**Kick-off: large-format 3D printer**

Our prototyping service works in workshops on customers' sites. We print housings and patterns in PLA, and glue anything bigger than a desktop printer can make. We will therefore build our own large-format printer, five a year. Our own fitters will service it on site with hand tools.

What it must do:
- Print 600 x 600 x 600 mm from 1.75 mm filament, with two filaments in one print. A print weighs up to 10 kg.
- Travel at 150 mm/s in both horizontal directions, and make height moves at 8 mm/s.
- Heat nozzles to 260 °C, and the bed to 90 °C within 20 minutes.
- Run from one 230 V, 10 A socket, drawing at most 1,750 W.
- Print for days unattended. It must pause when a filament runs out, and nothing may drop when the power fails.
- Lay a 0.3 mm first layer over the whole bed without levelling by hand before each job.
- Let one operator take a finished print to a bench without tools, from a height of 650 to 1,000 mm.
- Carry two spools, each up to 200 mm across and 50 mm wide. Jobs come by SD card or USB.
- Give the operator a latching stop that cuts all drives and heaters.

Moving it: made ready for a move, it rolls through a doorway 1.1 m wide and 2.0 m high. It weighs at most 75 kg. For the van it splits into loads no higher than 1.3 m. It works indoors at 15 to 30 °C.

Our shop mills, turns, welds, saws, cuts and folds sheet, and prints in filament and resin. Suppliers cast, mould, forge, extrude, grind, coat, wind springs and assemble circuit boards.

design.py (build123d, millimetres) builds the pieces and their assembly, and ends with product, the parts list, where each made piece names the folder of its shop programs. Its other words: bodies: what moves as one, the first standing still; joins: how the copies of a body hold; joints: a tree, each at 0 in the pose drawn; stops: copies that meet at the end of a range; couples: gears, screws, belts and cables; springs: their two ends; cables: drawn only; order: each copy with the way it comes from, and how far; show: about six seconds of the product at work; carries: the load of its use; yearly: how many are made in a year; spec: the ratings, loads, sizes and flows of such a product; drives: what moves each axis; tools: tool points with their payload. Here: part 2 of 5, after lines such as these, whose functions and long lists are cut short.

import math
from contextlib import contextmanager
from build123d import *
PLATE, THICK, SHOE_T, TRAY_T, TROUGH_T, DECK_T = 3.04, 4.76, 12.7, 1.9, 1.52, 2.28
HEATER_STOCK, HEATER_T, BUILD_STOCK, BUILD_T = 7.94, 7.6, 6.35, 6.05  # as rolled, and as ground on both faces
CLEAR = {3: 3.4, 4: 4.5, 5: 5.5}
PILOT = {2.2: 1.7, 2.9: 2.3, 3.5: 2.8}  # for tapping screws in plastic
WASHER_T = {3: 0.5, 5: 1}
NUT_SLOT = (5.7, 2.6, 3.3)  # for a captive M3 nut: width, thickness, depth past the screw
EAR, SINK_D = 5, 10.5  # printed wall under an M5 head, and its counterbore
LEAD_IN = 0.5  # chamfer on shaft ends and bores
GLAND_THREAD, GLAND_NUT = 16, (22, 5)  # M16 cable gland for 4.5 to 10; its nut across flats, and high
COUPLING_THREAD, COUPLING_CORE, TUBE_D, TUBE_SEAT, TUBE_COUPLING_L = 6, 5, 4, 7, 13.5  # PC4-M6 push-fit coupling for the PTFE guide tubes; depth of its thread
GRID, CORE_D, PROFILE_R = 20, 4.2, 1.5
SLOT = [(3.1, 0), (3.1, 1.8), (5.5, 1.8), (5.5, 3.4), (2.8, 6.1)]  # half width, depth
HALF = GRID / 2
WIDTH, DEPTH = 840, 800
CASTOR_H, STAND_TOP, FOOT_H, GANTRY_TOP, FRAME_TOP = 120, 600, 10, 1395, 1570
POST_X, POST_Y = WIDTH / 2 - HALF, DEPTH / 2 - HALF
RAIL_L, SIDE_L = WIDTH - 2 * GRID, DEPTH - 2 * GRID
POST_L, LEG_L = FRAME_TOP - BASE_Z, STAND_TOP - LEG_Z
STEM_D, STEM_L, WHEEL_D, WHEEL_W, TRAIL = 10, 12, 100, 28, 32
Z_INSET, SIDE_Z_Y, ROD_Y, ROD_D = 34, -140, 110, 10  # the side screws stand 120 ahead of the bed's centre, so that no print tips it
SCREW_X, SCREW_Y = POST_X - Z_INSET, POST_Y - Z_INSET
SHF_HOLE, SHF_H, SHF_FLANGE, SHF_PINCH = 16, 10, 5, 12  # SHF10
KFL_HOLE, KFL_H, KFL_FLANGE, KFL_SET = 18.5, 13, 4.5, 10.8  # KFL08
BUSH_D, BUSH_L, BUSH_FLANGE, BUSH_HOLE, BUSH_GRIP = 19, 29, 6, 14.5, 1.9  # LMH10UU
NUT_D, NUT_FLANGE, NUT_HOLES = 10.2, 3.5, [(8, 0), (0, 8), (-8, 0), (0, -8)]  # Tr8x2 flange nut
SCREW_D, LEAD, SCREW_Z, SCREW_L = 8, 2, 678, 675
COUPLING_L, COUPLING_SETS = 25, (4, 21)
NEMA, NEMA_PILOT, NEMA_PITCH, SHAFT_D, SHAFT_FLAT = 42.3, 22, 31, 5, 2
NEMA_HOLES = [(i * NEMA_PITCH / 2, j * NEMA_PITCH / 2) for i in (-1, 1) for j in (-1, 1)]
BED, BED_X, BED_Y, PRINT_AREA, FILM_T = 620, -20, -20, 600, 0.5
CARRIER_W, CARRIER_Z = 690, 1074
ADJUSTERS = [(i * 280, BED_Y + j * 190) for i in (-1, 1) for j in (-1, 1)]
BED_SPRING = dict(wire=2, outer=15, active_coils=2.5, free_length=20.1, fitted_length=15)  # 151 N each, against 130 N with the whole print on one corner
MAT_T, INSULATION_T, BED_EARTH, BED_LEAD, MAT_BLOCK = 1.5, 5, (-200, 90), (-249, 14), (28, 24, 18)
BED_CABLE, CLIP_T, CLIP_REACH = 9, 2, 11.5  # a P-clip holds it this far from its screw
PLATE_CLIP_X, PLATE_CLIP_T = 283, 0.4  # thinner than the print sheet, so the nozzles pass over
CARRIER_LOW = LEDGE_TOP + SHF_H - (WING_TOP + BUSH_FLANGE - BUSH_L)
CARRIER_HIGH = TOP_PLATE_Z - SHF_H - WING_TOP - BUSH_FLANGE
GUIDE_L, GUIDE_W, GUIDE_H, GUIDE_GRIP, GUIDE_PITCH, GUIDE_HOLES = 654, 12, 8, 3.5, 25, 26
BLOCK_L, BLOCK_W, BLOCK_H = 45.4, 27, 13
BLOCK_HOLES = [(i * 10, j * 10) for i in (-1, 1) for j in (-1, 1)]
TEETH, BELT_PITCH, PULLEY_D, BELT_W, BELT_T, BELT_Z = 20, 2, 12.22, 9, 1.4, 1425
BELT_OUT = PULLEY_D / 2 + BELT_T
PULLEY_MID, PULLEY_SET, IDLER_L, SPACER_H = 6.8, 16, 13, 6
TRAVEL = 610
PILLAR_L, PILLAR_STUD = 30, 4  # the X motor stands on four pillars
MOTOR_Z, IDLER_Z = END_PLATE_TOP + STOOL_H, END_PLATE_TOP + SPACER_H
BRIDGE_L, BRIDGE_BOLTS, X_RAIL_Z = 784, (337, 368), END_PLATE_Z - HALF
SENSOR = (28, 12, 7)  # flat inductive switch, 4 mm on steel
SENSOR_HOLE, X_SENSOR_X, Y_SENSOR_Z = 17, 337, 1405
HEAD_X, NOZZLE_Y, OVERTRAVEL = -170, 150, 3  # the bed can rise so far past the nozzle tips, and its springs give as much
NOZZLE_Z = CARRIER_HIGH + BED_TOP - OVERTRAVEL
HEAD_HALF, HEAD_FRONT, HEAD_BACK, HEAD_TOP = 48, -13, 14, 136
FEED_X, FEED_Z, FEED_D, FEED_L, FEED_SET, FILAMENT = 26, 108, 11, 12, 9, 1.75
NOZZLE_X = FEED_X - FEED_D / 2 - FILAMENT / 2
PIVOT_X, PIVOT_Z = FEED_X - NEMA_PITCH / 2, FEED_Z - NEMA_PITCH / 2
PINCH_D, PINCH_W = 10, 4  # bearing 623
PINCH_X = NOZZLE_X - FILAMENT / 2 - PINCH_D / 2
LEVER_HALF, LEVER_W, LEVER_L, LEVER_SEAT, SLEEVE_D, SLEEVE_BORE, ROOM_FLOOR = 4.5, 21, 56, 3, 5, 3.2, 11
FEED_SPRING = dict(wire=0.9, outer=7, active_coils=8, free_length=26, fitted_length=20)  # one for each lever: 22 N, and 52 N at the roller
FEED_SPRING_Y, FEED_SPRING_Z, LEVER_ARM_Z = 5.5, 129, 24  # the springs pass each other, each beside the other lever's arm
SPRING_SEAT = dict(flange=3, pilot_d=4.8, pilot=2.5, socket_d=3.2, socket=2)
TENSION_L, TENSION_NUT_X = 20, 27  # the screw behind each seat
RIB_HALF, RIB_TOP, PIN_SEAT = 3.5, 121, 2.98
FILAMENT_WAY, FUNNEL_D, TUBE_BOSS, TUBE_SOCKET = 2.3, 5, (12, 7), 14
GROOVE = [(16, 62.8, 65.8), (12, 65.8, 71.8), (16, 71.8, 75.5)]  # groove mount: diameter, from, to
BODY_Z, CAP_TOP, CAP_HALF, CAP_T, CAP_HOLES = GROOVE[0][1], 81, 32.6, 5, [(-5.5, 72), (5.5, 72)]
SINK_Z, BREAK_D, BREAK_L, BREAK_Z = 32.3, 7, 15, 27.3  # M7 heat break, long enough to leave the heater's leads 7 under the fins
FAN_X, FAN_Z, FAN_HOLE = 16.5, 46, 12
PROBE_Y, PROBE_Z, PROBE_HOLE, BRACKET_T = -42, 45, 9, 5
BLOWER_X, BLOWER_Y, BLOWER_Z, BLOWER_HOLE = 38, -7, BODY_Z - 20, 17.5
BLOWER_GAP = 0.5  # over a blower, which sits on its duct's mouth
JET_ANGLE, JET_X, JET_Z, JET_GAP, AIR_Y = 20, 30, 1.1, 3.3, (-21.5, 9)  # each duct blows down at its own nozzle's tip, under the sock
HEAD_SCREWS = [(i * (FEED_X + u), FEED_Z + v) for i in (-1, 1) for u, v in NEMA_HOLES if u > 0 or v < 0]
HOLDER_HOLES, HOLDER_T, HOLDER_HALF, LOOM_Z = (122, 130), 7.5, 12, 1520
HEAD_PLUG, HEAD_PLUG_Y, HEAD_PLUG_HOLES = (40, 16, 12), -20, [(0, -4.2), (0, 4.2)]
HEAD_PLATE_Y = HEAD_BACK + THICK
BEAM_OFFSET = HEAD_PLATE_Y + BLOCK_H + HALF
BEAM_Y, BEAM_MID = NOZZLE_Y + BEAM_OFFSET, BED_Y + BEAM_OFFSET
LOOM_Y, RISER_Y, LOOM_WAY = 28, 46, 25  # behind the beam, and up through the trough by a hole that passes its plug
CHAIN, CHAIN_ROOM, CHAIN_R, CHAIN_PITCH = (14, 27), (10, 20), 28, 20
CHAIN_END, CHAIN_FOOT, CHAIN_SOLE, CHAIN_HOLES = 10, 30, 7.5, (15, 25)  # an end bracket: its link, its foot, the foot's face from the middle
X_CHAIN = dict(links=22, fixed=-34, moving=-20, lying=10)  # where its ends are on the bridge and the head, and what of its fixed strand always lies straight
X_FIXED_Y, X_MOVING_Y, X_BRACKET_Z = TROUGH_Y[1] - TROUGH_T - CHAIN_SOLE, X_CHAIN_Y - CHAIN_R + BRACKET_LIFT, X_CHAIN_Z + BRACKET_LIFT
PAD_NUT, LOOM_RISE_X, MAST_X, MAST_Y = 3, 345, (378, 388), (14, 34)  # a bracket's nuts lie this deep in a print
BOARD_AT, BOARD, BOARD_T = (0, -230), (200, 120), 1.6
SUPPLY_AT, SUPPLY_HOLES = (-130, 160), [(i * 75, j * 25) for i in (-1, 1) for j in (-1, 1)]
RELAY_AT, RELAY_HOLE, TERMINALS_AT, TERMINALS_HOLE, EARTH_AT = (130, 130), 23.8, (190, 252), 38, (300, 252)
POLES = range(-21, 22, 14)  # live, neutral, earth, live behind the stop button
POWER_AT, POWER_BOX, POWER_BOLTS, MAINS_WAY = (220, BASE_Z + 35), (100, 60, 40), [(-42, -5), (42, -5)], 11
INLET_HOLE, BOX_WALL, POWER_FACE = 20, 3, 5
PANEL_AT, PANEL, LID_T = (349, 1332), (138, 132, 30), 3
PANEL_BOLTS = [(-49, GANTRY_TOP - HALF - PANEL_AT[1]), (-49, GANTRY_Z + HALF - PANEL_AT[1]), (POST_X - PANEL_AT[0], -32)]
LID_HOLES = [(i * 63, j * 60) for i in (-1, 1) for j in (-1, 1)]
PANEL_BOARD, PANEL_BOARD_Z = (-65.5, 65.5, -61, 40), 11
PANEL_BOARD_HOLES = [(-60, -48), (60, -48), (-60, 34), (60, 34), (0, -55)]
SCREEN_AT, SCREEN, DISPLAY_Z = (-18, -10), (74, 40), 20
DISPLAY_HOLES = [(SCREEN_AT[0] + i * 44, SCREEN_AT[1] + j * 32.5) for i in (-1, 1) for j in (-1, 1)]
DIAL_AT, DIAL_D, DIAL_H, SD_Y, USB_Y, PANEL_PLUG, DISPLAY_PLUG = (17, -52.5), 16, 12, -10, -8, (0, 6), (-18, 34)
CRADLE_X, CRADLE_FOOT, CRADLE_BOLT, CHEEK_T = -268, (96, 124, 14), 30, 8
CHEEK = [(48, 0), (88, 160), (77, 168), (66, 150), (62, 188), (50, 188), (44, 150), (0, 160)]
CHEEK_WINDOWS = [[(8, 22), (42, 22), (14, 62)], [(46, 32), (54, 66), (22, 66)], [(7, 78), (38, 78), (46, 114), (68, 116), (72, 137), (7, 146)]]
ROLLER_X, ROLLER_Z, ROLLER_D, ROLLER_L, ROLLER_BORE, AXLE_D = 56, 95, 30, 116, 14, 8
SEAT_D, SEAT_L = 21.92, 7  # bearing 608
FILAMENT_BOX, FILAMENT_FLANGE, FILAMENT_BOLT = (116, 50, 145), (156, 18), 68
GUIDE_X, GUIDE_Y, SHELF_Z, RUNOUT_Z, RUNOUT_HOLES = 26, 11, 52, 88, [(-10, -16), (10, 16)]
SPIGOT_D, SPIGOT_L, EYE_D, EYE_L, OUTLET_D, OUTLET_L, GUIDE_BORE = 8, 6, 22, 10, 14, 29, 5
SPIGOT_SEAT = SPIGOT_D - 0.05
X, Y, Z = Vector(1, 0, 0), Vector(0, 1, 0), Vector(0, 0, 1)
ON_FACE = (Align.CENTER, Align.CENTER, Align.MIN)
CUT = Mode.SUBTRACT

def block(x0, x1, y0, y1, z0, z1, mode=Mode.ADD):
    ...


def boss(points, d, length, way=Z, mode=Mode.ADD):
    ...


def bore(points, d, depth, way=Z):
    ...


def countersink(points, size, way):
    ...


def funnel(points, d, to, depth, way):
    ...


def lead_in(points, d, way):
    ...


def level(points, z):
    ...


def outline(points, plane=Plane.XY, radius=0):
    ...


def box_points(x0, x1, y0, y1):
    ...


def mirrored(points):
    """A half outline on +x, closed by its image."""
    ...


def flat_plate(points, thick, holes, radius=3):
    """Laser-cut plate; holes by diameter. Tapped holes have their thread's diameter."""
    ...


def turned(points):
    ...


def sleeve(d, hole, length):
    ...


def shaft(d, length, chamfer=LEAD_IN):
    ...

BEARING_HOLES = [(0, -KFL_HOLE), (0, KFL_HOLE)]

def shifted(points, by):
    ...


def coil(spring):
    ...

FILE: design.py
def groove_seats():
    """Seats for two groove mounts; the neck is gripped, and the collars leave 0.4 each way to set the nozzles level."""
    for d, low, high in GROOVE:
        room = 0.4 if d > 12 else 0
        bore([(i * NOZZLE_X, 0, low - room) for i in (-1, 1)], d + room, high - low + 2 * room)


def front_face(points, y):
    return [(x, y, z) for x, z in points]


BLOWER_SCREWS = [(BLOWER_Y + BLOWER_HOLE, BLOWER_Z + j * BLOWER_HOLE) for j in (-1, 1)]
TUBE_BOSS_Z = HEAD_TOP + TUBE_BOSS[1]


def jet(x, above=0):
    """A point of a duct's floor, or above it."""
    return x, JET_Z + above + (x - JET_X) * math.tan(math.radians(JET_ANGLE))


def make_extruder_body():
    deep, room, foot, pocket = HEAD_BACK - HEAD_FRONT, ROOM_FLOOR - HEAD_FRONT, BLOWER_Z - 20, 6.5
    shape = mirrored([(34, BODY_Z), (34, foot), (BLOWER_X, foot), (BLOWER_X, BODY_Z + BLOWER_GAP), (HEAD_HALF, BODY_Z + BLOWER_GAP), (HEAD_HALF, HEAD_TOP)])
    duct = [(34, foot), (34, 8), jet(31, JET_GAP + 1.4), jet(31, JET_GAP - 1.2), jet(34.5, -1.2), jet(41.7, -1.3), (HEAD_HALF, 10.4), (HEAD_HALF, foot)]
    air = [(46.6, foot), (46.6, 11), jet(41), jet(JET_X), jet(JET_X, JET_GAP), jet(36, JET_GAP), (39.2, 11), (39.2, foot)]
    feeds, ways = [(i * FEED_X, HEAD_FRONT, FEED_Z) for i in (-1, 1)], [(i * NOZZLE_X, 0) for i in (-1, 1)]
    with BuildPart() as body:
        extrude(outline(shape, Plane.XZ.offset(-HEAD_BACK)), deep, dir=-Y)
        fillet(body.edges().filter_by(Axis.Y).group_by(Axis.Z)[-1], 4)
        block(-33, 33, HEAD_FRONT, 0.2, BODY_Z, CAP_TOP + 0.3, CUT)
        block(-16, 16, HEAD_FRONT, ROOM_FLOOR, PIVOT_Z - 6, HEAD_TOP, CUT)  # room for the levers
        block(-FEED_X, FEED_X, HEAD_FRONT, ROOM_FLOOR, FEED_Z - pocket, FEED_Z + pocket, CUT)
        block(-RIB_HALF, RIB_HALF, -6, ROOM_FLOOR, PIVOT_Z - 6, RIB_TOP)  # the levers' stop
        for i in (-1, 1):
            extrude(outline([(i * x, z) for x, z in duct], Plane.XZ.offset(-HEAD_BACK)), HEAD_BACK - AIR_Y[0] + 1.6, dir=-Y)
            extrude(outline([(i * x, z) for x, z in air], Plane.XZ.offset(-AIR_Y[1])), AIR_Y[1] - AIR_Y[0], dir=-Y, mode=CUT)
            block(i * 31.6, i * BLOWER_X, HEAD_FRONT + 3, HEAD_BACK, foot, BODY_Z)  # stiffens the duct's neck
            bore([(i * BLOWER_X, y, z) for y, z in BLOWER_SCREWS], PILOT[2.2], 5.5, -i * X)
            block(i * NOZZLE_X - TUBE_BOSS[0] / 2, i * NOZZLE_X + TUBE_BOSS[0] / 2, -TUBE_BOSS[0] / 2, HEAD_BACK, HEAD_TOP, TUBE_BOSS_Z)
            y = -i * FEED_SPRING_Y  # the tension screw of the far lever
            bore([(0, y, FEED_SPRING_Z)], CLEAR[3], HEAD_HALF, i * X)
            block(i * TENSION_NUT_X, i * (TENSION_NUT_X + NUT_SLOT[1]), y - NUT_SLOT[0] / 2, y + NUT_SLOT[0] / 2, FEED_SPRING_Z - NUT_SLOT[2], HEAD_TOP, CUT)
        groove_seats()
        bore(feeds, 14, room, Y)
        bore(feeds, NEMA_PILOT + 0.4, 2.3, Y)
        bore(front_face(HEAD_SCREWS + CAP_HOLES, HEAD_FRONT), CLEAR[3], deep, Y)
        # The filament's way: coupling, the tube's socket, and a funnel above and below the wheel.
        bore(level(ways, GROOVE[-1][2]), FILAMENT_WAY, HEAD_TOP)
        bore(level(ways, TUBE_BOSS_Z), COUPLING_CORE, TUBE_SEAT, -Z)  # printed at its core's size, and tapped
        bore(level(ways, TUBE_BOSS_Z), TUBE_D + 0.2, TUBE_SOCKET, -Z)
        funnel(level(ways, TUBE_BOSS_Z - TUBE_SOCKET), TUBE_D + 0.2, FILAMENT_WAY, 2.5, -Z)
        funnel(level(ways, FEED_Z - pocket), FUNNEL_D, FILAMENT_WAY, 3, -Z)
    return body.part


NECK_NUT_Y = -12.6
NECK_SCREWS = [(i * NOZZLE_X, (GROOVE[1][1] + GROOVE[1][2]) / 2) for i in (-1, 1)]
FAN_SCREWS = [(i * FAN_X + j * FAN_HOLE, FAN_Z + j * FAN_HOLE) for i in (-1, 1) for j in (-1, 1)]


def make_hot_end_cap():
    """Clamps both hot ends and carries their fans.."""
    face = HEAD_FRONT - CAP_T
    with BuildPart() as cap:
        extrude(outline(box_points(-CAP_HALF, CAP_HALF, FAN_Z - 17, CAP_TOP), Plane.XZ.offset(-face), 2), CAP_T + 1, dir=Y)
        block(-CAP_HALF, CAP_HALF, HEAD_FRONT, -0.2, BODY_Z, CAP_TOP - 2)
        groove_seats()
        bore([(i * NOZZLE_X, 0, GROOVE[-1][2]) for i in (-1, 1)], FILAMENT_WAY, 8)
        bore([(i * FAN_X, face, FAN_Z) for i in (-1, 1)], 27, CAP_T + 1, Y)
        bore(front_face(FAN_SCREWS, face), PILOT[2.9], CAP_T + 1, Y)
        bore(front_face(CAP_HOLES, face), CLEAR[3], -face, Y)
        bore(front_face(NECK_SCREWS, face), CLEAR[3], -face, Y)  # set screws keep the sinks from turning
        for x, z in NECK_SCREWS:
            block(x - NUT_SLOT[0] / 2, x + NUT_SLOT[0] / 2, NECK_NUT_Y, NECK_NUT_Y + NUT_SLOT[1], z - NUT_SLOT[2], CAP_TOP, CUT)
    return cap.part


def make_probe_bracket():
    """Lies under the cap's screws."""
    face, (_, z), half = HEAD_FRONT - CAP_T, CAP_HOLES[0], PROBE_HOLE + 4.5
    arm, front, back = z - 4, PROBE_Y - 6, PROBE_Y + 6
    side = [(face, z + 5), (face - BRACKET_T, z + 5), (face - BRACKET_T, arm), (front, arm), (front, PROBE_Z), (back, PROBE_Z), (back, arm - BRACKET_T), (face, arm - BRACKET_T)]
    with BuildPart() as bracket:
        extrude(outline(side, Plane.YZ), half, both=True)
        block(-5, 5, front, face - BRACKET_T - 4, PROBE_Z, arm, CUT)
        bore(front_face(CAP_HOLES, face), CLEAR[3], BRACKET_T, -Y)
        bore([(i * PROBE_HOLE, PROBE_Y, PROBE_Z) for i in (-1, 1)], PILOT[2.9], 9)
    return bracket.part


def make_pinch_lever():
    """Its origin is its pivot. Its arm is half as wide, and its back tapers, so that the roller can follow the filament by 1.3.."""
    h, x, z, spring = LEVER_HALF, PINCH_X - PIVOT_X, FEED_Z - PIVOT_Z, FEED_SPRING_Z - PIVOT_Z
    shape = [(-h, -h + 1.5), (-h + 1.5, -h), (h - 1.5, -h), (h, -h + 1.5), (h, z - 5.5), (x + 3.7, z - 3), (x + 3.7, z + 3), (h - 1, z + 5.5), (2, spring + 4.5),
             (-1.2, spring + 6.5), (-1.2, LEVER_L - 1), (-2.2, LEVER_L), (-h, LEVER_L)]
    with BuildPart() as lever:
        extrude(outline(shape, Plane.XZ), LEVER_W / 2, both=True)
        block(-h, h, -LEVER_W / 2, 0.5, LEVER_ARM_Z, LEVER_L, CUT)
        block(x - 5.6, 2 * h, -PINCH_W / 2 - 0.25, PINCH_W / 2 + 0.25, z - 5.6, z + 5.6, CUT)
        bore([(0, -LEVER_W / 2, 0)], SLEEVE_D + 0.3, LEVER_W, Y)
        bore([(x, -LEVER_W / 2, z)], PIN_SEAT, LEVER_W, Y)
        bore([(-h, FEED_SPRING_Y, spring)], FEED_SPRING["outer"] + 0.8, LEVER_SEAT, X)
    return lever.part


def make_spring_seat():
    """Sits on the tension screw's tip, with its pilot in the spring.."""
    s = SPRING_SEAT
    with BuildPart() as seat:
        Cylinder(FEED_SPRING["outer"] / 2, s["flange"], align=ON_FACE)
        boss([(0, 0, s["flange"])], s["pilot_d"], s["pilot"])
        chamfer(seat.edges().group_by(Axis.Z)[-1], LEAD_IN)
        bore([(0, 0, 0)], s["socket_d"], s["socket"])
        funnel([(0, 0, s["socket"])], s["socket_d"], 0, 0.3 * s["socket_d"], Z)  # the drill's point
    return seat.part


def make_pivot_sleeve():
    return sleeve(SLEEVE_D, SLEEVE_BORE, ROOM_FLOOR - HEAD_FRONT)


def make_feed_wheel():
    """Knurled where the filament runs.."""
    with BuildPart() as wheel:
        add(sleeve(FEED_D, SHAFT_D + 0.02, FEED_L))
        bore([(0, 0, FEED_SET)], 3, FEED_D, X)
    return wheel.part


def make_feed_spring():
    return coil(FEED_SPRING)


def make_loom_holder():
    """Carries the head's connector, and over the trough's lip the X chain's moving end.."""
    z, pad, hole, back = LOOM_Z - NOZZLE_Z, BEAM_OFFSET + X_MOVING_Y - CHAIN_SOLE, X_BRACKET_Z - NOZZLE_Z, HEAD_PLATE_Y + HOLDER_T
    screws = [(X_CHAIN["moving"] + u, pad, hole) for u in CHAIN_HOLES]
    side = [(HEAD_PLATE_Y, HOLDER_HOLES[0] - 4), (back, HOLDER_HOLES[0] - 4), (back, hole - 6), (pad, hole - 6), (pad, z + 8), (HEAD_PLUG_Y, z + 8), (HEAD_PLUG_Y, z - 8), (HEAD_PLATE_Y, z - 8)]
    with BuildPart() as holder:
        extrude(outline(side, Plane.YZ), HOLDER_HALF, both=True)
        bore([(0, HEAD_PLATE_Y, v) for v in HOLDER_HOLES], CLEAR[3], HOLDER_T, Y)
        bore([(0, HEAD_PLUG_Y, z + v) for _, v in HEAD_PLUG_HOLES], PILOT[2.9], 9, Y)
        bore(screws, CLEAR[3], 9, -Y)
        for x, _, _ in screws:
            block(x - NUT_SLOT[0] / 2, x + NUT_SLOT[0] / 2, pad - PAD_NUT - NUT_SLOT[1], pad - PAD_NUT, hole - NUT_SLOT[2], z + 8, CUT)
    return holder.part


# ---------------------------------------------------------------- control box
def make_control_box():
    wide, high, deep = PANEL
    board = PANEL_BOARD_Z + BOARD_T
    with BuildPart() as box:
        extrude(outline(box_points(-wide / 2, wide / 2, -high / 2, high / 2), radius=3), deep, dir=Z)
        block(2.5 - wide / 2, wide / 2 - 2.5, 2.5 - high / 2, high / 2 - 2.5, BOX_WALL, deep, CUT)
        for x, y in LID_HOLES:
            block(x - math.copysign(4, x), x + math.copysign(4, x), y - math.copysign(4, y), y + math.copysign(4, y), 0, deep)
        bore(level(LID_HOLES, deep), PILOT[2.9], 12, -Z)
        boss(level(PANEL_BOLTS, 0), 12, EAR)
        bore(level(PANEL_BOLTS, 0), CLEAR[5], EAR)
        boss(level(PANEL_BOARD_HOLES, 0), 7, PANEL_BOARD_Z)
        bore(level(PANEL_BOARD_HOLES, PANEL_BOARD_Z), PILOT[2.9], 9, -Z)
        block(PANEL_PLUG[0] - 18, PANEL_PLUG[0] + 18, PANEL_PLUG[1] - 7, PANEL_PLUG[1] + 7, 0, BOX_WALL, CUT)  # ribbon plug
        block(-wide / 2, 2.5 - wide / 2, SD_Y - 13, SD_Y + 13, board - 0.5, board + 4, CUT)  # SD card
        block(wide / 2 - 2.5, wide / 2, USB_Y - 7, USB_Y + 7, board - 0.5, board + 12, CUT)  # USB B
    return box.part


def make_control_lid():
    wide, high, deep = PANEL
    drop = deep - DISPLAY_Z - BOARD_T
    with BuildPart() as lid:
        extrude(outline(box_points(-wide / 2, wide / 2, -high / 2, high / 2), radius=3), LID_T, dir=Z)
        block(SCREEN_AT[0] - SCREEN[0] / 2, SCREEN_AT[0] + SCREEN[0] / 2, SCREEN_AT[1] - SCREEN[1] / 2, SCREEN_AT[1] + SCREEN[1] / 2, 0, LID_T, CUT)
        chamfer(lid.edges().group_by(Axis.Z)[-1], 1)
        boss(level(DISPLAY_HOLES, 0), 7, drop, -Z)
        bore(level(DISPLAY_HOLES, -drop), PILOT[2.9], drop + 1)
        bore(level(LID_HOLES, 0), CLEAR[3], LID_T)
        bore(level([DIAL_AT], 0), 8, LID_T)
    return lid.part


DIAL_NUT = (2.8, 4.5)  # of the set screw on the shaft's flat


def make_dial():
    with BuildPart() as dial:
        Cylinder(DIAL_D / 2, DIAL_H, align=ON_FACE)
        chamfer(dial.edges().group_by(Axis.Z)[-1], 1)
        with PolarLocations(DIAL_D / 2 + 0.4, 12):
            Cylinder(1.1, DIAL_H, align=ON_FACE, mode=CUT)
        with BuildSketch():
            Circle(3.1)  # 6 mm D shaft
            with Locations((3.6, 0)):
                Rectangle(4, 8, mode=CUT)
        extrude(amount=8.6, mode=CUT)
        x, z = DIAL_NUT
        block(x, x + NUT_SLOT[1], -NUT_SLOT[0] / 2, NUT_SLOT[0] / 2, 0, z + NUT_SLOT[2], CUT)
        bore([(0, 0, z)], CLEAR[3], DIAL_D, X)
    return dial.part


def panel_board_outline():
    x0, x1, y0, y1 = PANEL_BOARD
    return [(x0, y1), (x0, y0 + 7), (x0 + 8, y0 + 7), (x0 + 8, y0), (x1 - 8, y0), (x1 - 8, y0 + 7), (x1, y0 + 7), (x1, y1)]


def make_panel_board():
    with BuildPart() as board:
        add(flat_plate(panel_board_outline(), BOARD_T, {3.2: PANEL_BOARD_HOLES, 1.6: [(PANEL_BOARD[0] + 23.2, SD_Y - 9.5)]}, radius=1))
        with BuildSketch():  # for the encoder's lugs
            with Locations(*shifted([(0, -5.6), (0, 5.6)], DIAL_AT)):
                SlotOverall(2.8, 1.5)
        extrude(amount=BOARD_T, mode=CUT)
    return board.part


# ---------------------------------------------------------------- spool cradle and filament box
ROLLERS = [(i * ROLLER_X, ROLLER_Z) for i in (-1, 1)]
CHEEK_SCREWS = [(i * CRADLE_BOLT, CRADLE_FOOT[2] / 2) for i in (-1, 1)]


def make_cradle_foot():
    wide, long, high = CRADLE_FOOT
    bolts = [(i * CRADLE_BOLT, 0) for i in (-1, 1)]
    with BuildPart() as foot:
        add(flat_plate(box_points(-wide / 2, wide / 2, -long / 2, long / 2), high, {CLEAR[5]: bolts}, radius=1))
        bore(level(bolts, EAR), SINK_D, high)
        for j in (-1, 1):
            bore(front_face(CHEEK_SCREWS, j * long / 2), PILOT[3.5], 12, -j * Y)
            extrude(outline(box_points(-20, 20, j * 14, j * 48), radius=5), high, dir=Z, mode=CUT)
    return foot.part


def make_cradle_cheek():
    with BuildPart() as cheek:
        add(flat_plate(mirrored(CHEEK), CHEEK_T, {CLEAR[4]: ROLLERS, 4: CHEEK_SCREWS}))
        for window in CHEEK_WINDOWS:
            for i in (-1, 1):
                extrude(outline([(i * x, y) for x, y in window], radius=2.5), CHEEK_T, dir=Z, mode=CUT)
        collar = (CRADLE_FOOT[1] - ROLLER_L) / 2 - 0.2
        boss(level(ROLLERS, CHEEK_T), 12.4, collar)
        bore(level(ROLLERS, CHEEK_T), AXLE_D + 0.3, collar)
    return cheek.part


def make_spool_roller():
    with BuildPart() as roller:
        add(sleeve(ROLLER_D, ROLLER_BORE, ROLLER_L))
        bore([(0, 0, 0), (0, 0, ROLLER_L - SEAT_L)], SEAT_D, SEAT_L)
    return roller.part


AXLE_FIT, AXLE_THREAD = AXLE_D - 0.01, 12  # slides into the 608 bearings


def make_roller_axle():
    with BuildPart() as axle:
        add(shaft(AXLE_FIT, CRADLE_FOOT[1]))
        bore([(0, 0, 0), (0, 0, CRADLE_FOOT[1] - AXLE_THREAD)], 4, AXLE_THREAD)
    return axle.part


def make_filament_box():
    """Open to the front; a run-out switch for each filament sits between its eye and its outlet."""
    (wide, deep, high), (span, sole) = FILAMENT_BOX, FILAMENT_FLANGE
    shape = mirrored([(span / 2, 0), (span / 2, sole), (wide / 2, sole), (wide / 2, high)])
    bolts = [(i * FILAMENT_BOLT, 0) for i in (-1, 1)]
    with BuildPart() as box:
        extrude(outline(shape, Plane.XZ, 3), deep / 2, both=True)
        block(4 - wide / 2, wide / 2 - 4, -deep / 2, GUIDE_Y + 7, sole, high - SPIGOT_L, CUT)
        block(4 - wide / 2, wide / 2 - 4, -deep / 2, deep / 2 - 2.5, sole, SHELF_Z, CUT)
        bore([(i * GUIDE_X, GUIDE_Y + 7, RUNOUT_Z) for i in (-1, 1)], 8, deep, Y)  # for the switches' plugs
        block(-wide / 2 + 2, wide / 2 - 2, -2, GUIDE_Y + 7, SHELF_Z, SHELF_Z + SPIGOT_L)
        bore([(i * GUIDE_X, GUIDE_Y, z) for i in (-1, 1) for z in (SHELF_Z, high - SPIGOT_L)], SPIGOT_SEAT, SPIGOT_L)
        bore([(i * GUIDE_X + u, GUIDE_Y + 7, RUNOUT_Z + v) for i in (-1, 1) for u, v in RUNOUT_HOLES], PILOT[2.9], deep, Y)
        bore(level(bolts, 0), CLEAR[5], sole)
        bore(level(bolts, EAR), SINK_D, sole - EAR)
    return box.part


def guide_profile(d, length, tip):
    """Radius and height of a filament guide, from its spigot to its mouth."""
    return [(SPIGOT_D / 2 - 0.5, -SPIGOT_L), (SPIGOT_D / 2, -SPIGOT_L + 0.5), (SPIGOT_D / 2, 0), (d / 2, 0), (d / 2, length - tip), (d / 2 - tip, length)]


EYE, OUTLET = guide_profile(EYE_D, EYE_L, 4), guide_profile(OUTLET_D, OUTLET_L, 2)


def make_filament_eye():
    return turned([(GUIDE_BORE / 2, -SPIGOT_L), *EYE, (GUIDE_BORE / 2, EYE_L)])


def make_filament_outlet():
    """Tapped for the guide tube's coupling."""
    with BuildPart() as outlet:
        add(turned([(GUIDE_BORE / 2, -SPIGOT_L), *OUTLET, (GUIDE_BORE / 2, OUTLET_L)]))
        bore([(0, 0, OUTLET_L)], COUPLING_THREAD, TUBE_SEAT, -Z)
    return outlet.part


# ---------------------------------------------------------------- bought pieces
BUTTON_HEAD = {3: (5.7, 1.65, 2), 4: (7.6, 2.2, 2.5), 5: (9.5, 2.75, 3)}  # diameter, height, key
CAP_HEAD = {3: (5.5, 3, 2.5), 4: (7, 4, 3)}
PAN_HEAD = {2.2: (4.2, 1.8), 2.9: (5.5, 2.4), 3.5: (6.6, 2.9)}


def socket_screw(head, size, length, key):
    with BuildPart() as screw:
        revolve(outline([(0, -length), (size / 2, -length), *head, (0, head[-1][1])], Plane.XZ), Axis.Z)
        with BuildSketch(Plane.XY.offset(head[-1][1])):
            RegularPolygon(key / 2, 6, major_radius=False)
        extrude(amount=-0.4 * size, mode=CUT)
    return screw.part


def button_screw(size, length):
    d, high, key = BUTTON_HEAD[size]
    return socket_screw([(size / 2, 0), (d / 2, 0), (d / 2, 0.15 * high), (0.38 * d, 0.65 * high), (0.22 * d, high)], size, length, key)


def cap_screw(size, length):
    d, high, key = CAP_HEAD[size]
    return socket_screw([(size / 2, 0), (d / 2, 0), (d / 2, high)], size, length, key)


def flat_screw(size, length):
    return socket_screw([(size / 2, -0.62 * size), (1.12 * size, 0)], size, length, 2)


def set_screw(length):
    return socket_screw([(1.5, 0)], 3, length, 1.5)


def tapping_screw(size, length):
    d, high = PAN_HEAD[size]
    return turned([(0, -length), (0.3, -length), (size / 2, 0.8 * size - length), (size / 2, 0), (d / 2, 0), (d / 2, high / 2), (d / 3, high), (0, high)])


def hex_nut(size, flats, high):
    with BuildPart() as nut:
        with BuildSketch():
            RegularPolygon(flats / 2, 6, major_radius=False)
            Circle(size / 2, mode=CUT)
        extrude(amount=high)
    return nut.part


def slot_nut(size):
    """z = 0 is the profile's face; x runs along the slot. Its sprung ball bears on the slot's floor, so it stays where it is put."""
    with BuildPart() as nut:
        extrude(outline(mirrored([(2.95, -0.5), (2.95, -1.8), (5, -1.8), (5, -3.4), (3.2, -5.2)]), Plane.YZ), 5, both=True)
        bore([(0, 0, 0)], size, 6, -Z)
        with Locations((3.8, 0, 1 - SLOT[-1][1])):
            Sphere(1)
    return nut.part


def make_end_cap():
    with BuildPart() as cap:
        extrude(outline(box_points(-HALF, HALF, -HALF, HALF), radius=PROFILE_R), 2.5, dir=Z)
        boss([(0, 0, 0)], CORE_D + 0.04, 7, -Z)
    return cap.part


SWIVEL_H = 8


def make_castor_head():
    return turned([(0, STEM_L), (STEM_D / 2, STEM_L), (STEM_D / 2, 0), (20, 0), (24, -3), (24, -SWIVEL_H + 0.1), (6, -SWIVEL_H + 0.1), (6, -14.1), (9, -14.1), (9, -16), (0, -16)])


def make_castor_fork():
    """The wheel trails toward +x, under the brake pedal."""
    axle, gap = WHEEL_D / 2 - CASTOR_H, WHEEL_W / 2 + 3
    with BuildPart() as fork:
        side = [(-24, -SWIVEL_H), (-22, -24), (TRAIL - 8, axle - 10), (TRAIL + 11, axle - 8), (TRAIL + 14, -30), (TRAIL + 4, -SWIVEL_H)]
        extrude(outline(side, Plane.XZ, 5), gap + 2.5, both=True)
        block(-30, 60, -gap, gap, -CASTOR_H, -14, CUT)
        boss([(0, 0, -14)], 52, 14 - SWIVEL_H)
        extrude(outline([(TRAIL + 4, -11), (56, -16), (78, -32), (76, -34.5), (55, -19), (TRAIL + 4, -14)], Plane.XZ), gap + 2, both=True)
        bore([(0, 0, -14)], 12.1, 14)
        boss([(TRAIL, -gap - 5, axle)], 8, 2 * gap + 10, Y)
    return fork.part


def make_castor_wheel():
    r, w = WHEEL_D / 2, WHEEL_W / 2
    half = [(4.05, w + 2.8), (11, w + 2.8), (13, 5), (r - 16, 5), (r - 13, w), (r - 6, w), (r - 1.5, w - 4), (r, w - 10)]
    return turned(half + [(x, -z) for x, z in half[::-1]])


def stepper(size):
    """Front face at z = 0, lead socket on +y."""
    long, a, b = size[0], NEMA / 2, NEMA / 2 - 4
    with BuildPart() as motor:
        extrude(outline(mirrored([(b, -a), (a, -b), (a, b), (b, a)])), long, dir=-Z)
        with BuildSketch(Plane.XY.offset(-8)):
            with PolarLocations(a * math.sqrt(2), 4, start_angle=45):
                Rectangle(8.6, 14)
        extrude(amount=17 - long, mode=CUT)
        boss([(0, 0, 0)], NEMA_PILOT, 2)
        block(-8, 8, a, a + 5, -long, 9 - long)
        bore([(0, 0, -long)], SHAFT_D + 0.1, long + 2)
        bore([(0, 0, -long)], 9, 2)
        bore(level(NEMA_HOLES, 0), 3, 5.5, -Z)
        bore(level(NEMA_HOLES, -long), 5.6, 2)
    return motor.part


def stepper_shaft(size):
    with BuildPart() as shaft:
        boss([(0, 0, 2 - size[0])], SHAFT_D, sum(size) - 2)
        block(SHAFT_FLAT, SHAFT_D, -3, 3, 4, size[1], CUT)
    return shaft.part


def toothed(profile, low, high):
    with BuildPart() as wheel:
        revolve(outline(profile, Plane.XZ), Axis.Z)
        with Locations((0, 0, low)), PolarLocations(PULLEY_D / 2 - 0.2, TEETH):
            Box(1.1, 1, high - low, align=ON_FACE, mode=CUT)
    return wheel.part


def make_pulley():
    r, hole, low, high = PULLEY_D / 2, SHAFT_D / 2 + 0.01, PULLEY_MID - 5.5, PULLEY_MID + 5.5
    with BuildPart() as pulley:
        add(toothed([(hole, 0), (8, 0), (8, low), (r, low), (r, high), (8, high), (8, 19.8), (hole, 19.8)], low, high))
        bore([(0, 0, PULLEY_SET)], 3, 8, X)
    return pulley.part

def make_idler_wheel():
    r, mid = PULLEY_D / 2, BELT_Z - IDLER_Z
    return toothed([(4.03, 0.4), (8.5, 0.4), (8.5, mid - 4.9), (r, mid - 4.9), (r, mid + 4.9), (8.5, mid + 4.9), (8.5, 2 * mid - 0.4), (4.03, 2 * mid - 0.4)], mid - 4.9, mid + 4.9)


def belt(centres):
    with BuildPart() as loop:
        with BuildSketch():
            SlotCenterToCenter(centres, 2 * BELT_OUT)
            SlotCenterToCenter(centres, PULLEY_D, mode=CUT)
        extrude(amount=BELT_W / 2, both=True)
    return loop.part


def make_guide_rail():
    holes = [((k - (GUIDE_HOLES - 1) / 2) * GUIDE_PITCH, 0) for k in range(GUIDE_HOLES)]
    w = GUIDE_W / 2
    with BuildPart() as rail:
        extrude(outline(mirrored([(w, 0), (w, 4.5), (w - 1, 5.5), (w, 6.5), (w, GUIDE_H)]), Plane.YZ), GUIDE_L / 2, both=True)
        bore(level(holes, 0), 3.5, GUIDE_H)
        bore(level(holes, GUIDE_GRIP), 6, GUIDE_H)
    return rail.part


def make_guide_block():
    w = GUIDE_W / 2 + 0.04
    with BuildPart() as carriage:
        block(-BLOCK_L / 2, BLOCK_L / 2, -BLOCK_W / 2, BLOCK_W / 2, 3, BLOCK_H)
        extrude(outline(mirrored([(w, 0), (w, 4.5), (w - 1, 5.5), (w, 6.5), (w, GUIDE_H + 0.04)]), Plane.YZ), BLOCK_L, both=True, mode=CUT)
        bore(level(BLOCK_HOLES, BLOCK_H), 3, 4.5, -Z)
    return carriage.part


def oval_flange(centre_d, end_d, hole):
    with BuildSketch() as flange:
        lean = math.asin((centre_d - end_d) / 2 / hole)
        side = [(centre_d / 2 * math.cos(lean), centre_d / 2 * math.sin(lean)), (end_d / 2 * math.cos(lean), hole + end_d / 2 * math.sin(lean))]
        add(outline(mirrored([(x, -y) for x, y in side[::-1]] + side)))
        Circle(centre_d / 2)
        with Locations((0, -hole), (0, hole)):
            Circle(end_d / 2)
    return flange.sketch


def make_rod_support():
    with BuildPart() as support:
        extrude(oval_flange(19, 11, SHF_HOLE), SHF_FLANGE, dir=Z)
        boss([(0, 0, 0)], 19, SHF_H)
        block(-SHF_PINCH - 4, 0, -5, 5, 0, SHF_H)
        bore([(0, 0, 0)], ROD_D, SHF_H)
        lead_in([(0, 0, 0)], ROD_D, Z)
        lead_in([(0, 0, SHF_H)], ROD_D, -Z)
        block(-SHF_PINCH - 4, 0, -0.5, 0.5, 0, SHF_H, CUT)
        bore([(0, j * SHF_HOLE, 0) for j in (-1, 1)], CLEAR[5], SHF_FLANGE)
        bore([(-SHF_PINCH, 0, SHF_H / 2)], CLEAR[3], 5, Y)
        bore([(-SHF_PINCH, 0, SHF_H / 2)], 3, 5, -Y)
    return support.part


def make_flange_bearing():
    with BuildPart() as housing:
        extrude(oval_flange(27, 11, KFL_HOLE), KFL_FLANGE, dir=Z)
        boss([(0, 0, 0)], 27, 8.5)
        bore([(0, 0, 0)], 12.06, 8.5)
        bore(level(BEARING_HOLES, 0), 5, KFL_FLANGE)
    return housing.part


def make_bearing_ring():
    with BuildPart() as ring:
        revolve(outline([(SCREW_D / 2 + 0.01, 0.5), (6, 0.5), (6, 8.55), (7.2, 8.55), (7.2, KFL_H), (SCREW_D / 2 + 0.01, KFL_H)], Plane.XZ), Axis.Z)
        bore([(0, 0, KFL_SET)], 3, 8, -X)
    return ring.part


def make_coupling():
    a, b = SHAFT_D / 2 + 0.01, SCREW_D / 2 + 0.01
    with BuildPart() as coupling:
        beams = [p for z in (8, 10.6, 13.2, 15.8) for p in ((9.5, z), (7, z), (7, z + 0.8), (9.5, z + 0.8))]
        revolve(outline([(a, 0), (9.5, 0), *beams, (9.5, COUPLING_L), (b, COUPLING_L), (b, 13.5), (a, 13.5)], Plane.XZ), Axis.Z)
        bore([(0, 0, z) for z in COUPLING_SETS], 3, 10, X)
    return coupling.part


def make_bushing():
    holes = [(0, j * BUSH_HOLE) for j in (-1, 1)]
    with BuildPart() as bushing:
        extrude(oval_flange(25, 11, BUSH_HOLE), BUSH_FLANGE, dir=Z)
        boss([(0, 0, 0)], BUSH_D, BUSH_L - BUSH_FLANGE, -Z)
        bore([(0, 0, BUSH_FLANGE)], ROD_D + 0.04, BUSH_L, -Z)
        lead_in([(0, 0, BUSH_FLANGE)], ROD_D + 0.04, -Z)
        bore(level(holes, 0), CLEAR[4], BUSH_FLANGE)
        bore(level(holes, BUSH_GRIP), 7.5, BUSH_FLANGE)
    return bushing.part


def make_lead_nut():
    r, hole = NUT_D / 2, SCREW_D / 2
    with BuildPart() as nut:
        revolve(outline([(hole, 1.5), (r, 1.5), (r, 0), (11, 0), (11, -NUT_FLANGE), (r, -NUT_FLANGE), (r, -13.5), (hole, -13.5)], Plane.XZ), Axis.Z)
        bore(level(NUT_HOLES, 0), 3.5, NUT_FLANGE, -Z)
    return nut.part


def rod(d, length):
    return turned(box_points(0, d / 2, 0, length))


def bed_layer(size, thick, holes):
    a, b = size / 2, size / 2 - 16
    return flat_plate(shifted(mirrored([(b, -a), (a, -b), (a, b), (b, a)]), (BED_X, BED_Y)), thick, holes, radius=0)


MAT_HOLES = {BED_SPRING["outer"] + 4: ADJUSTERS, 34: [BED_EARTH]}


def make_heater_mat():
    """Its cable ends in a moulded block."""
    (x, y), (long, wide, high) = BED_LEAD, MAT_BLOCK
    with BuildPart() as mat:
        add(bed_layer(PRINT_AREA, MAT_T, MAT_HOLES))
        block(x - long / 2, x + long / 2, y - wide / 2, y + wide / 2, -high, 0)
    return mat.part


def make_plate_clip():
    """Its origin is the heater plate's lower front edge."""
    t, high = PLATE_CLIP_T, HEATER_T + BUILD_T
    jaw = [(0, -1.5), (6, 0.3), (8.5, -1.5)]
    with BuildPart() as clip:
        extrude(outline([(8, high), (8, high + t), (-t, high + t), (-t, -1.5 - t), *[(y, z - t) for y, z in jaw], *jaw[::-1], (0, high)], Plane.YZ), 10, both=True)
    return clip.part


def make_earth_tag():
    return flat_plate([(-4, -4), (4, -4), (14, -2), (14, 2), (4, 4), (-4, 4)], 0.8, {4.1: [(0, 0)]}, radius=1)


HOT_BLOCK, CARTRIDGE = (-5.75, 5.75, -4.5, 15.5, 5, 25), (9.5, 25.3)  # the heater cartridge's place, and its upper end


def make_hot_end():
    """Nozzle and long heater block; the tip is its origin."""
    with BuildPart() as hot_end:
        revolve(outline([(0, 0), (0.6, 0), (2.2, 2), (3.8, 2), (3.8, 5), (0, 5)], Plane.XZ), Axis.Z)
        block(*HOT_BLOCK)
        boss([(0, *CARTRIDGE)], 6, 1, -Z)
        bore([(0, 0, 20)], 6, 5)
        bore([(0, 0, 3)], 2, 17)
        bore([(0, 0, 0)], 0.6, 3)
    return hot_end.part


def make_heat_break():
    r, top = BREAK_D / 2, SINK_Z + BREAK_L
    return turned([(1, 20), (3, 20), (3, 25), (1.5, 25), (1.5, BREAK_Z), (r, BREAK_Z), (r, top), (1, top)])


def make_sock():
    with BuildPart() as sock:
        block(*[side + 1.5 * (-1) ** (k + 1) for k, side in enumerate(HOT_BLOCK)])
        block(*HOT_BLOCK, CUT)
        block(-5.2, 5.2, -4, 15, 24, 27, CUT)
        bore([(0, 0, 0)], 8.4, 5)
        bore([(0, 0, 12)], 4, 7, -Y)
    return sock.part


def make_heat_sink():
    """The cold side, with its groove mount and a funnel for the filament."""
    fins = [p for z in (SINK_Z + 2.5 * k for k in range(12)) for p in ((4.5, z), (11, z), (11, z + 1), (4.5, z + 1))]
    mount = [(d / 2, z) for d, low, high in GROOVE for z in (low, high)]
    return turned([(BREAK_D / 2, SINK_Z), *fins[1:], (4.5, BODY_Z), *mount, (2, GROOVE[-1][2]), (1, GROOVE[-1][2] - 2.5), (1, SINK_Z + BREAK_L), (BREAK_D / 2, SINK_Z + BREAK_L)])


def axial_fan(size, pitch, hole):
    a = size / 2
    with BuildPart() as fan:
        add(flat_plate(box_points(-a, a, -a, a), 10, {hole: [(i * pitch / 2, j * pitch / 2) for i in (-1, 1) for j in (-1, 1)], size - 3: [(0, 0)]}, radius=2.5))
        boss([(0, 0, 1)], 0.45 * size, 9)
        with Locations((0, 0, 9.3)), PolarLocations(a / 2, 3):
            Box(a - 1, 1.6, 1.4)
        with Locations((0, 0, 4.6)), PolarLocations(0.31 * size - 0.7, 7):
            Box(0.3 * size - 1.4, 0.2 * size, 0.7, rotation=(30, 0, 0))
    return fan.part


def make_blower():
    """40 x 40 x 10, lying on x = 0 and blowing down."""
    holes = [(10, i * BLOWER_HOLE, j * BLOWER_HOLE) for i in (-1, 1) for j in (-1, 1)]
    with BuildPart() as blower:
        block(0, 10, -20, 20, -20, 20)
        block(1.2, 8.6, -14, 14, -20, -8, CUT)
        bore([(10, 0, 1)], 27, 8.5, -X)
        boss([(0, 0, 1)], 15, 8, X)
        bore(holes, 2.3, 10, -X)
        bore(holes, 4.6, 1.5, -X)
    return blower.part


def make_tube_coupling():
    """PC4-M6; the tube passes right through."""
    r, top = TUBE_D / 2 + 0.05, TUBE_COUPLING_L
    with BuildPart() as coupling:
        revolve(outline([(r + 0.5, -5), (COUPLING_THREAD / 2, -5), (COUPLING_THREAD / 2, 0), (4.8, 0), (4.8, 10), (3.2, 10), (3.2, top - 2), (5.5, top - 2), (5.5, top), (r, top), (r, -4)], Plane.XZ), Axis.Z)
        with BuildSketch():
            RegularPolygon(5, 6, major_radius=False, rotation=30)
            Circle(r, mode=CUT)
        extrude(amount=8)
    return coupling.part


def make_motor_pillar():
    with BuildPart() as pillar:
        with BuildSketch():
            RegularPolygon(5.5 / 2, 6, major_radius=False)
        extrude(amount=PILLAR_L)
        boss([(0, 0, 0)], 3, PILLAR_STUD, -Z)
        bore([(0, 0, PILLAR_L)], 3, 8, -Z)
    return pillar.part


def chain_section(plane):
    with BuildSketch(plane) as section:
        Rectangle(*CHAIN)
        chamfer(section.vertices(), 1.3)
        Rectangle(*CHAIN_ROOM, mode=CUT)
    return section.sketch


def chain_bend(lying, **_):
    """The links in a chain's bend, about z; the fixed strand leaves on +y, the moving one on -y, both toward +x."""
    with BuildPart() as bend:
        revolve(chain_section(Plane((0, CHAIN_R, 0), x_dir=Y, z_dir=X)), Axis.Z, 180)
        for j, length in ((1, lying), (-1, CHAIN_END)):
            extrude(chain_section(Plane((0, j * CHAIN_R, 0), x_dir=Y, z_dir=X)), length, dir=X)
        with PolarLocations(CHAIN_R, 4, start_angle=112.5, angular_range=180):  # between the crossbars, which snap open for the loom
            Box(CHAIN[0] + 4, CHAIN_PITCH / 2, CHAIN_ROOM[1], mode=CUT)
    return bend.part


def make_chain_bracket():
    """The chain joins it at x = 0; its foot lies on +y, and ties hold the loom to it."""
    holes = [(u, CHAIN_ROOM[0] / 2, 0) for u in CHAIN_HOLES]
    with BuildPart() as bracket:
        extrude(chain_section(Plane.YZ), CHAIN_END, dir=X)
        block(0, CHAIN_FOOT, CHAIN_ROOM[0] / 2, CHAIN_SOLE, -7, 7)
        bore(holes, 3.2, CHAIN_SOLE, Y)
        countersink(holes, 3, Y)
    return bracket.part


def make_probe():
    with BuildPart() as probe:
        extrude(oval_flange(11.5, 8, PROBE_HOLE), 2.5, dir=-Z)
        revolve(outline([(0, 0), (5.5, 0), (5.5, -30), (3, -36), (1, -36), (1, -42), (0, -42)], Plane.XZ), Axis.Z)
        bore([(0, j * PROBE_HOLE, 0) for j in (-1, 1)], 3.2, 2.5, -Z)
    return probe.part


def make_home_switch():
    """Senses metal over its tip, at x = 0."""
    long, wide, high = SENSOR
    return flat_plate(box_points(0, long, -wide / 2, wide / 2), high, {3.2: [(SENSOR_HOLE, 0)]}, radius=1)


def make_runout_switch():
    with BuildPart() as switch:
        add(flat_plate(box_points(-18, 18, -22, 22), 14, {3.2: RUNOUT_HOLES}))
        bore([(0, -22, 7)], 2.5, 44, Y)
    return switch.part


def make_power_supply():
    """215 x 115 x 30, terminals at the +x end."""
    with BuildPart() as supply:
        block(-107.5, 107.5, -57.5, 57.5, 0, 30)
        block(90, 107.5, -56, 56, 8, 30, CUT)
        block(92, 105, -44, 44, 8, 18)
        with Locations((98.5, 0, 18)), GridLocations(0, 9.5, 1, 9):
            Cylinder(3.2, 2, align=ON_FACE)
        with Locations((-50, 10, 29)), GridLocations(6, 0, 8, 1):
            Box(3, 46, 1, align=ON_FACE, mode=CUT)
        bore(level(SUPPLY_HOLES, 0), 4, 5.5)
    return supply.part


def make_relay():
    ends = [(0, j * RELAY_HOLE) for j in (-1, 1)]
    with BuildPart() as relay:
        block(-22.5, 22.5, -29, 29, 0, 23)
        for j in (-1, 1):
            block(-5.5, 5.5, j * 18.5, j * 29, 3, 23, CUT)
        bore(level(ends, 0), CLEAR[4], 3)
        boss([(i * 14, j * 21, 23) for i in (-1, 1) for j in (-1, 1)], 8, 2.5)
    return relay.part


def connector(size, holes):
    long, wide, high = size
    return flat_plate(box_points(-long / 2, long / 2, -wide / 2, wide / 2), high, holes, radius=1)


def flanged_connector(hole):
    with BuildPart() as strip:
        add(connector((2 * hole + 12, 22, 3), {CLEAR[4]: [(-hole, 0), (hole, 0)]}))
        block(7 - hole, hole - 7, -11, 11, 0, 15)
    return strip.part


def make_edge_grommet():
    """Lines the corner of a ledge's notch, which lies toward +x and +y."""
    def corner(inside, outside, length=11):
        with BuildSketch() as leg:
            Polygon((outside, outside), (length, outside), (length, inside), (inside, inside), (inside, length), (outside, length), align=None)
            fillet([v for v in leg.vertices() if v.X == v.Y == inside], 3 - inside)
        return leg.sketch
    with BuildPart() as strip:
        extrude(corner(1, -3).moved(Pos(0, 0, -1)), THICK + 2, dir=Z)
        extrude(corner(0, -4), THICK, dir=Z, mode=CUT)
    return strip.part


def make_terminals():
    with BuildPart() as strip:
        add(flanged_connector(TERMINALS_HOLE))
        boss([(x, j * 5.5, 15) for x in POLES for j in (-1, 1)], 7, 2)
    return strip.part


def make_inlet():
    with BuildPart() as inlet:
        add(flat_plate(mirrored([(5, -24), (29, -16), (29, 16), (5, 24)]), 2.5, {3.2: [(0, -INLET_HOLE), (0, INLET_HOLE)]}, radius=2))
        block(-23.5, 23.5, -14, 14, -22, 0)
        block(-21, -4, -12, 12, -14, 2.5, CUT)
        for x, y in ((-10, -7), (-14, 0), (-10, 7)):
            block(x - 2, x + 2, y - 1, y + 1, -14, -1)
        block(-2, 6, -11, 11, 2.5, 3.5)
        block(9, 21, -9, 9, 2.5, 6)
    return inlet.part


def make_stop_button():
    return turned([(0, -12), (11, -12), (11, 0), (14.5, 0), (14.5, 10), (9, 10), (9, 16), (20, 18), (20, 24), (13, 29), (0, 30)])


def make_stop_contacts():
    with BuildPart() as contacts:
        block(-15, 15, -18, 18, -40, -6)
        boss([(0, 0, 0)], 29, 6, -Z)
        bore([(0, 0, 0)], 22, 11, -Z)
    return contacts.part


def make_gland():
    return turned([(5, -8), (GLAND_THREAD / 2, -8), (GLAND_THREAD / 2, 0), (10.9, 0), (10.9, 3.5), (7.6, 3.5), (7.6, 5.5), (10.6, 5.5), (10.6, 19), (7.6, 25), (5, 25)])


def make_grommet():
    return turned([(4, 0), (MAINS_WAY / 2 + 0.02, 0), (MAINS_WAY / 2 + 0.02, GRID), (6.8, GRID), (6.8, GRID + 1.5), (4, GRID + 1.5)])


def make_trough_grommet():
    r = LOOM_WAY / 2 + 0.02
    return turned([(r - 1.5, -5), (r, -5), (r, 0), (r + 1.5, 0), (r + 1.5, 1.2), (r - 1.5, 1.2)])


CLIP_LOOP = (CLIP_REACH, BED_CABLE / 2 + 1)


def make_p_clip():
    """The screw is at the origin, the cable runs along x beside it."""
    with BuildPart() as clip:
        with BuildSketch(Plane.YZ):
            Polygon(*box_points(-5.5, CLIP_REACH, 0, CLIP_T), align=None)
            with Locations(CLIP_LOOP):
                Circle(BED_CABLE / 2 + 0.95)
                Circle(BED_CABLE / 2, mode=CUT)
        extrude(amount=6, both=True)
        bore([(0, 0, 0)], 5.3, CLIP_T)
    return clip.part


def make_display():
    with BuildPart() as display:
        add(flat_plate(box_points(-46.5, 46.5, -35, 35), BOARD_T, {3.1: shifted(DISPLAY_HOLES, (-SCREEN_AT[0], -SCREEN_AT[1]))}, radius=0))
        block(-39, 39, -25.5, 25.5, BOARD_T, PANEL[2] - DISPLAY_Z - 0.2)
    return display.part


def make_encoder():
    with BuildPart() as encoder:
        block(-6, 6, -6, 6, 0, 6.5)
        boss([(0, 0, 6.5)], 7, 7)
        bore([(0, 0, 3)], 6.06, 11)
    return encoder.part


def make_encoder_shaft():
    with BuildPart() as shaft:
        boss([(0, 0, 3)], 6, 27)
        block(1.5, 4, -4, 4, 20, 30, CUT)
    return shaft.part


# ---------------------------------------------------------------- copies, in the order of assembly
spots, bodies, joins, order = {}, {"frame": []}, [], []
joints, couples, stops, springs, drives = [], [], [], [], []
benches, carriers, bars = [order], ["frame"], {}


def at(point, way=Z, along=None):
    return Plane(point, x_dir=along, z_dir=way).location


def spot(frame, x=0, y=0, z=0):
    return (frame * Pos(x, y, z)).position


def heading(frame, way):
    return Vector([round(v, 6) for v in spot(frame, *way) - frame.position])


def lay(origin, along, across, out, thick):
    """Lays a flat plate on a face, whichever side up suits its outline."""
    normal = along.cross(across)
    return at(Vector(origin) + (out * thick if normal.dot(out) < 0 else Vector()), normal, along)


def copy(piece, place, body=None):
    spots.setdefault(piece, []).append(place)
    name = f"{piece}-{len(spots[piece])}"
    bodies.setdefault(body or carriers[-1], []).append(name)
    return name


def step(names, way=None, travel=30, **words):
    benches[-1].append({"put": list(names), **({"from": way, "travel": travel} if way and benches[-1] else {}), **words})


def put(piece, place, way=None, travel=30, body=None):
    name = copy(piece, place, body)
    step([name], way, travel)
    return name


def put_all(piece, places, way, travel=30, body=None):
    names = [copy(piece, place, body) for place in places]
    step(names, way, travel)
    return names


def drive_in(piece, points, out, body=None, beyond=()):
    """beyond: the further moves that lead a screw out of the frame."""
    names, travel = [copy(piece, at(point, out), body) for point in points], float(piece.rpartition("x")[2]) + 1
    step(names, **({"path": [out * travel, *beyond]} if beyond else {"way": out, "travel": travel}))
    return names


@contextmanager
def aside(group, way, travel, body=None):
    """What is put inside is built on the bench, and goes in as one."""
    benches.append([])
    carriers.append(body or carriers[-1])
    yield
    carriers.pop()
    order.append({"group": group, "steps": benches.pop()})
    step(["@" + group], way, travel)


def profile(piece, start, along, way=None, travel=30):
    """A bar comes with its slot nuts, which their spring balls keep in place; a missed one rolls in from the face."""
    name = copy(piece, at(start, along, (Y if along == Z else Z).cross(along)))
    bars[name] = {"put": [], "from": along, "travel": POST_L + GRID}
    order.append({"group": name.lower(), "steps": [{"put": [name]}, bars[name]]})
    step(["@" + name.lower()], way, travel)
    return name


def bolt(seats, out, grip, screw, nut="Slot nut M5", beyond=(), washer=False):
    """seats: a bar and a point on its face, for each screw."""
    if washer:
        put_all("Washer M5", [at(Vector(point) + out * grip, out) for _, point in seats], out, 10)
        grip += WASHER_T[5]
    for bar, point in seats:
        bars[bar]["put"].append(copy(nut, at(point, out, bars[bar]["from"])))
    return drive_in(screw, [Vector(point) + out * grip for _, point in seats], out, beyond=beyond)


def hinge(name, on, point, axis, **words):
    joints.append({"name": name, "type": "hinge", "on": on, "moves": name, "at": Vector(point), "axis": axis, **words})


SIDES = (-1, 1)
CORNERS = [(i, j) for j in SIDES for i in SIDES]


def end_bar(piece, j, z, way, travel=30):
    return profile(piece, (-RAIL_L / 2, j * POST_Y, z), X, way, travel)


def side_bar(piece, i, z, way, travel=30):
    return profile(piece, (i * POST_X, -SIDE_L / 2, z), Y, way, travel)


def first_ring(end, side, z, post, foot):
    """Four posts and the bars between their feet, from the front to the rear."""
    ends = {-1: end_bar(end[0], -1, z, None)}
    posts = {(i, -1): profile(post, (i * POST_X, -POST_Y, foot), Z, i * X) for i in SIDES}
    sides = {i: side_bar(side, i, z, Y) for i in SIDES}
    posts |= {(i, 1): profile(post, (i * POST_X, POST_Y, foot), Z, Y) for i in SIDES}
    ends[1] = end_bar(end[1], 1, z, Y)
    return posts, ends, sides


def ring(end, side, z):
    return {j: end_bar(end, j, z, j * Y) for j in SIDES}, {i: side_bar(side, i, z, i * X) for i in SIDES}


def brace(plate, holes, top, posts, ends, sides):
    """Red plates on both outer faces of every corner."""
    faces = [(j * Y, ends[j], [(i, j, -i * X) for i in SIDES]) for j in SIDES] + [(i * X, sides[i], [(i, j, -j * Y) for j in SIDES]) for i in SIDES]
    for out, bar, corners in faces:
        places, seats = [], []
        for i, j, along in corners:
            corner = Vector(i * WIDTH / 2, j * DEPTH / 2, top)
            places.append(lay(corner, along, -Z, out, PLATE))
            seats += [(posts[i, j] if u < GRID else bar, corner + along * u - Z * v) for u, v in holes]
        put_all(plate, places, out)
        bolt(seats, out, PLATE, "Screw M5x8")


def motor(kind, frame, rotor, on):
    """A stepper and its shaft, which turns on a hinge of its own."""
    pair = [copy(f"{kind} motor", frame), copy(f"{kind} motor shaft", frame, rotor)]
    step(pair)
    hinge(rotor, on, frame.position, heading(frame, Z))
    return pair


def belt_motor(frame, rotor, on):
    pair = motor("Belt", frame, rotor, on)
    seat = frame * Pos(0, 0, frame.position.Z - BELT_Z + PULLEY_MID) * Rot(180, 0, 0)
    pulley = put("Pulley", seat, -Z, 25, rotor)
    drive_in("Set screw M3x4", [spot(seat, SHAFT_FLAT + 4, 0, PULLEY_SET)], heading(frame, X), rotor)
    return pair, pulley


def idler(point, body, on):
    names = [copy("Idler sleeve", Pos(point)), copy("Idler wheel", Pos(point), body)]
    step(names, Z)
    put("Washer M5", Pos(point + Z * IDLER_L), Z)
    hinge(body, on, point, Z)
    return names[1]


def belt_drive(axis, rotor, sense, pulley, wheel, wheel_body, loop, jaw):
    couples.append({"follows": rotor, "drive": axis, "ratio": sense * 360 / (TEETH * BELT_PITCH), "between": [pulley, jaw], "belt": loop})
    couples.append({"follows": wheel_body, "drive": rotor, "between": [wheel, pulley], "belt": loop})


def chain_end(place, body=None, nuts=None):
    """An end bracket of a drag chain, screwed down on its foot. nuts: the thickness that they lie behind, if they are loose."""
    foot = heading(place, Y)
    put("Chain bracket", place, -foot, 10, body)
    if nuts:
        put_all("Nut M3", [at(spot(place, u, CHAIN_SOLE + nuts), foot) for u in CHAIN_HOLES], foot, 10, body)
    drive_in("Flat screw M3x10", [spot(place, u, CHAIN_ROOM[0] / 2) for u in CHAIN_HOLES], -foot, body)


def pad_nuts(place, slot):
    """Captive nuts in the print under a chain's bracket; slot: the way that they come from."""
    put_all("Nut M3", [at(spot(place, u, CHAIN_SOLE + PAD_NUT), heading(place, Y), slot) for u in CHAIN_HOLES], slot, 20)


def chain_reach(links, fixed, moving, carriage, **_):
    """Where the middle of a chain's bend lies along its axis."""
    return (fixed + carriage + moving - links * CHAIN_PITCH + math.pi * CHAIN_R) / 2


def chain(axis, on, place, travel):
    body = f"{axis} chain"
    put(f"{axis.upper()} chain", place, Z, 80, body)
    joints.append({"name": body, "type": "slide", "on": on, "moves": body, "at": place.position, "axis": heading(place, X), "range": [end / 2 for end in travel], "lifts_off": True})
    couples.append({"follows": body, "drive": axis, "ratio": 0.5, "cable": True})


CARRIER, BRIDGE, HEAD = Pos(0, 0, CARRIER_Z), Pos(0, BEAM_Y, 0), Pos(HEAD_X, NOZZLE_Y, NOZZLE_Z)
Z_RANGE = [CARRIER_LOW - CARRIER_Z, CARRIER_HIGH - CARRIER_Z]
Y_RANGE = [BEAM_MID - BEAM_Y + i * TRAVEL / 2 for i in SIDES]
X_RANGE = [i * TRAVEL / 2 - HEAD_X for i in SIDES]
joints.append({"name": "z", "type": "slide", "on": "frame", "moves": "bed", "at": [SCREW_X, SIDE_Z_Y + ROD_Y, CARRIER_Z + GRID], "axis": Z, "range": Z_RANGE})
joints.append({"name": "y", "type": "slide", "on": "frame", "moves": "bridge", "at": [POST_X, BEAM_Y, GANTRY_TOP + GUIDE_H], "axis": Y, "range": Y_RANGE})
joints.append({"name": "x", "type": "slide", "on": "bridge", "moves": "head", "at": [HEAD_X, BEAM_Y - HALF - GUIDE_H, X_RAIL_Z], "axis": X, "range": X_RANGE})

# Trolley
CASTOR_TURNS = {(-1, -1): -120, (1, -1): -95, (-1, 1): -90, (1, 1): -90}
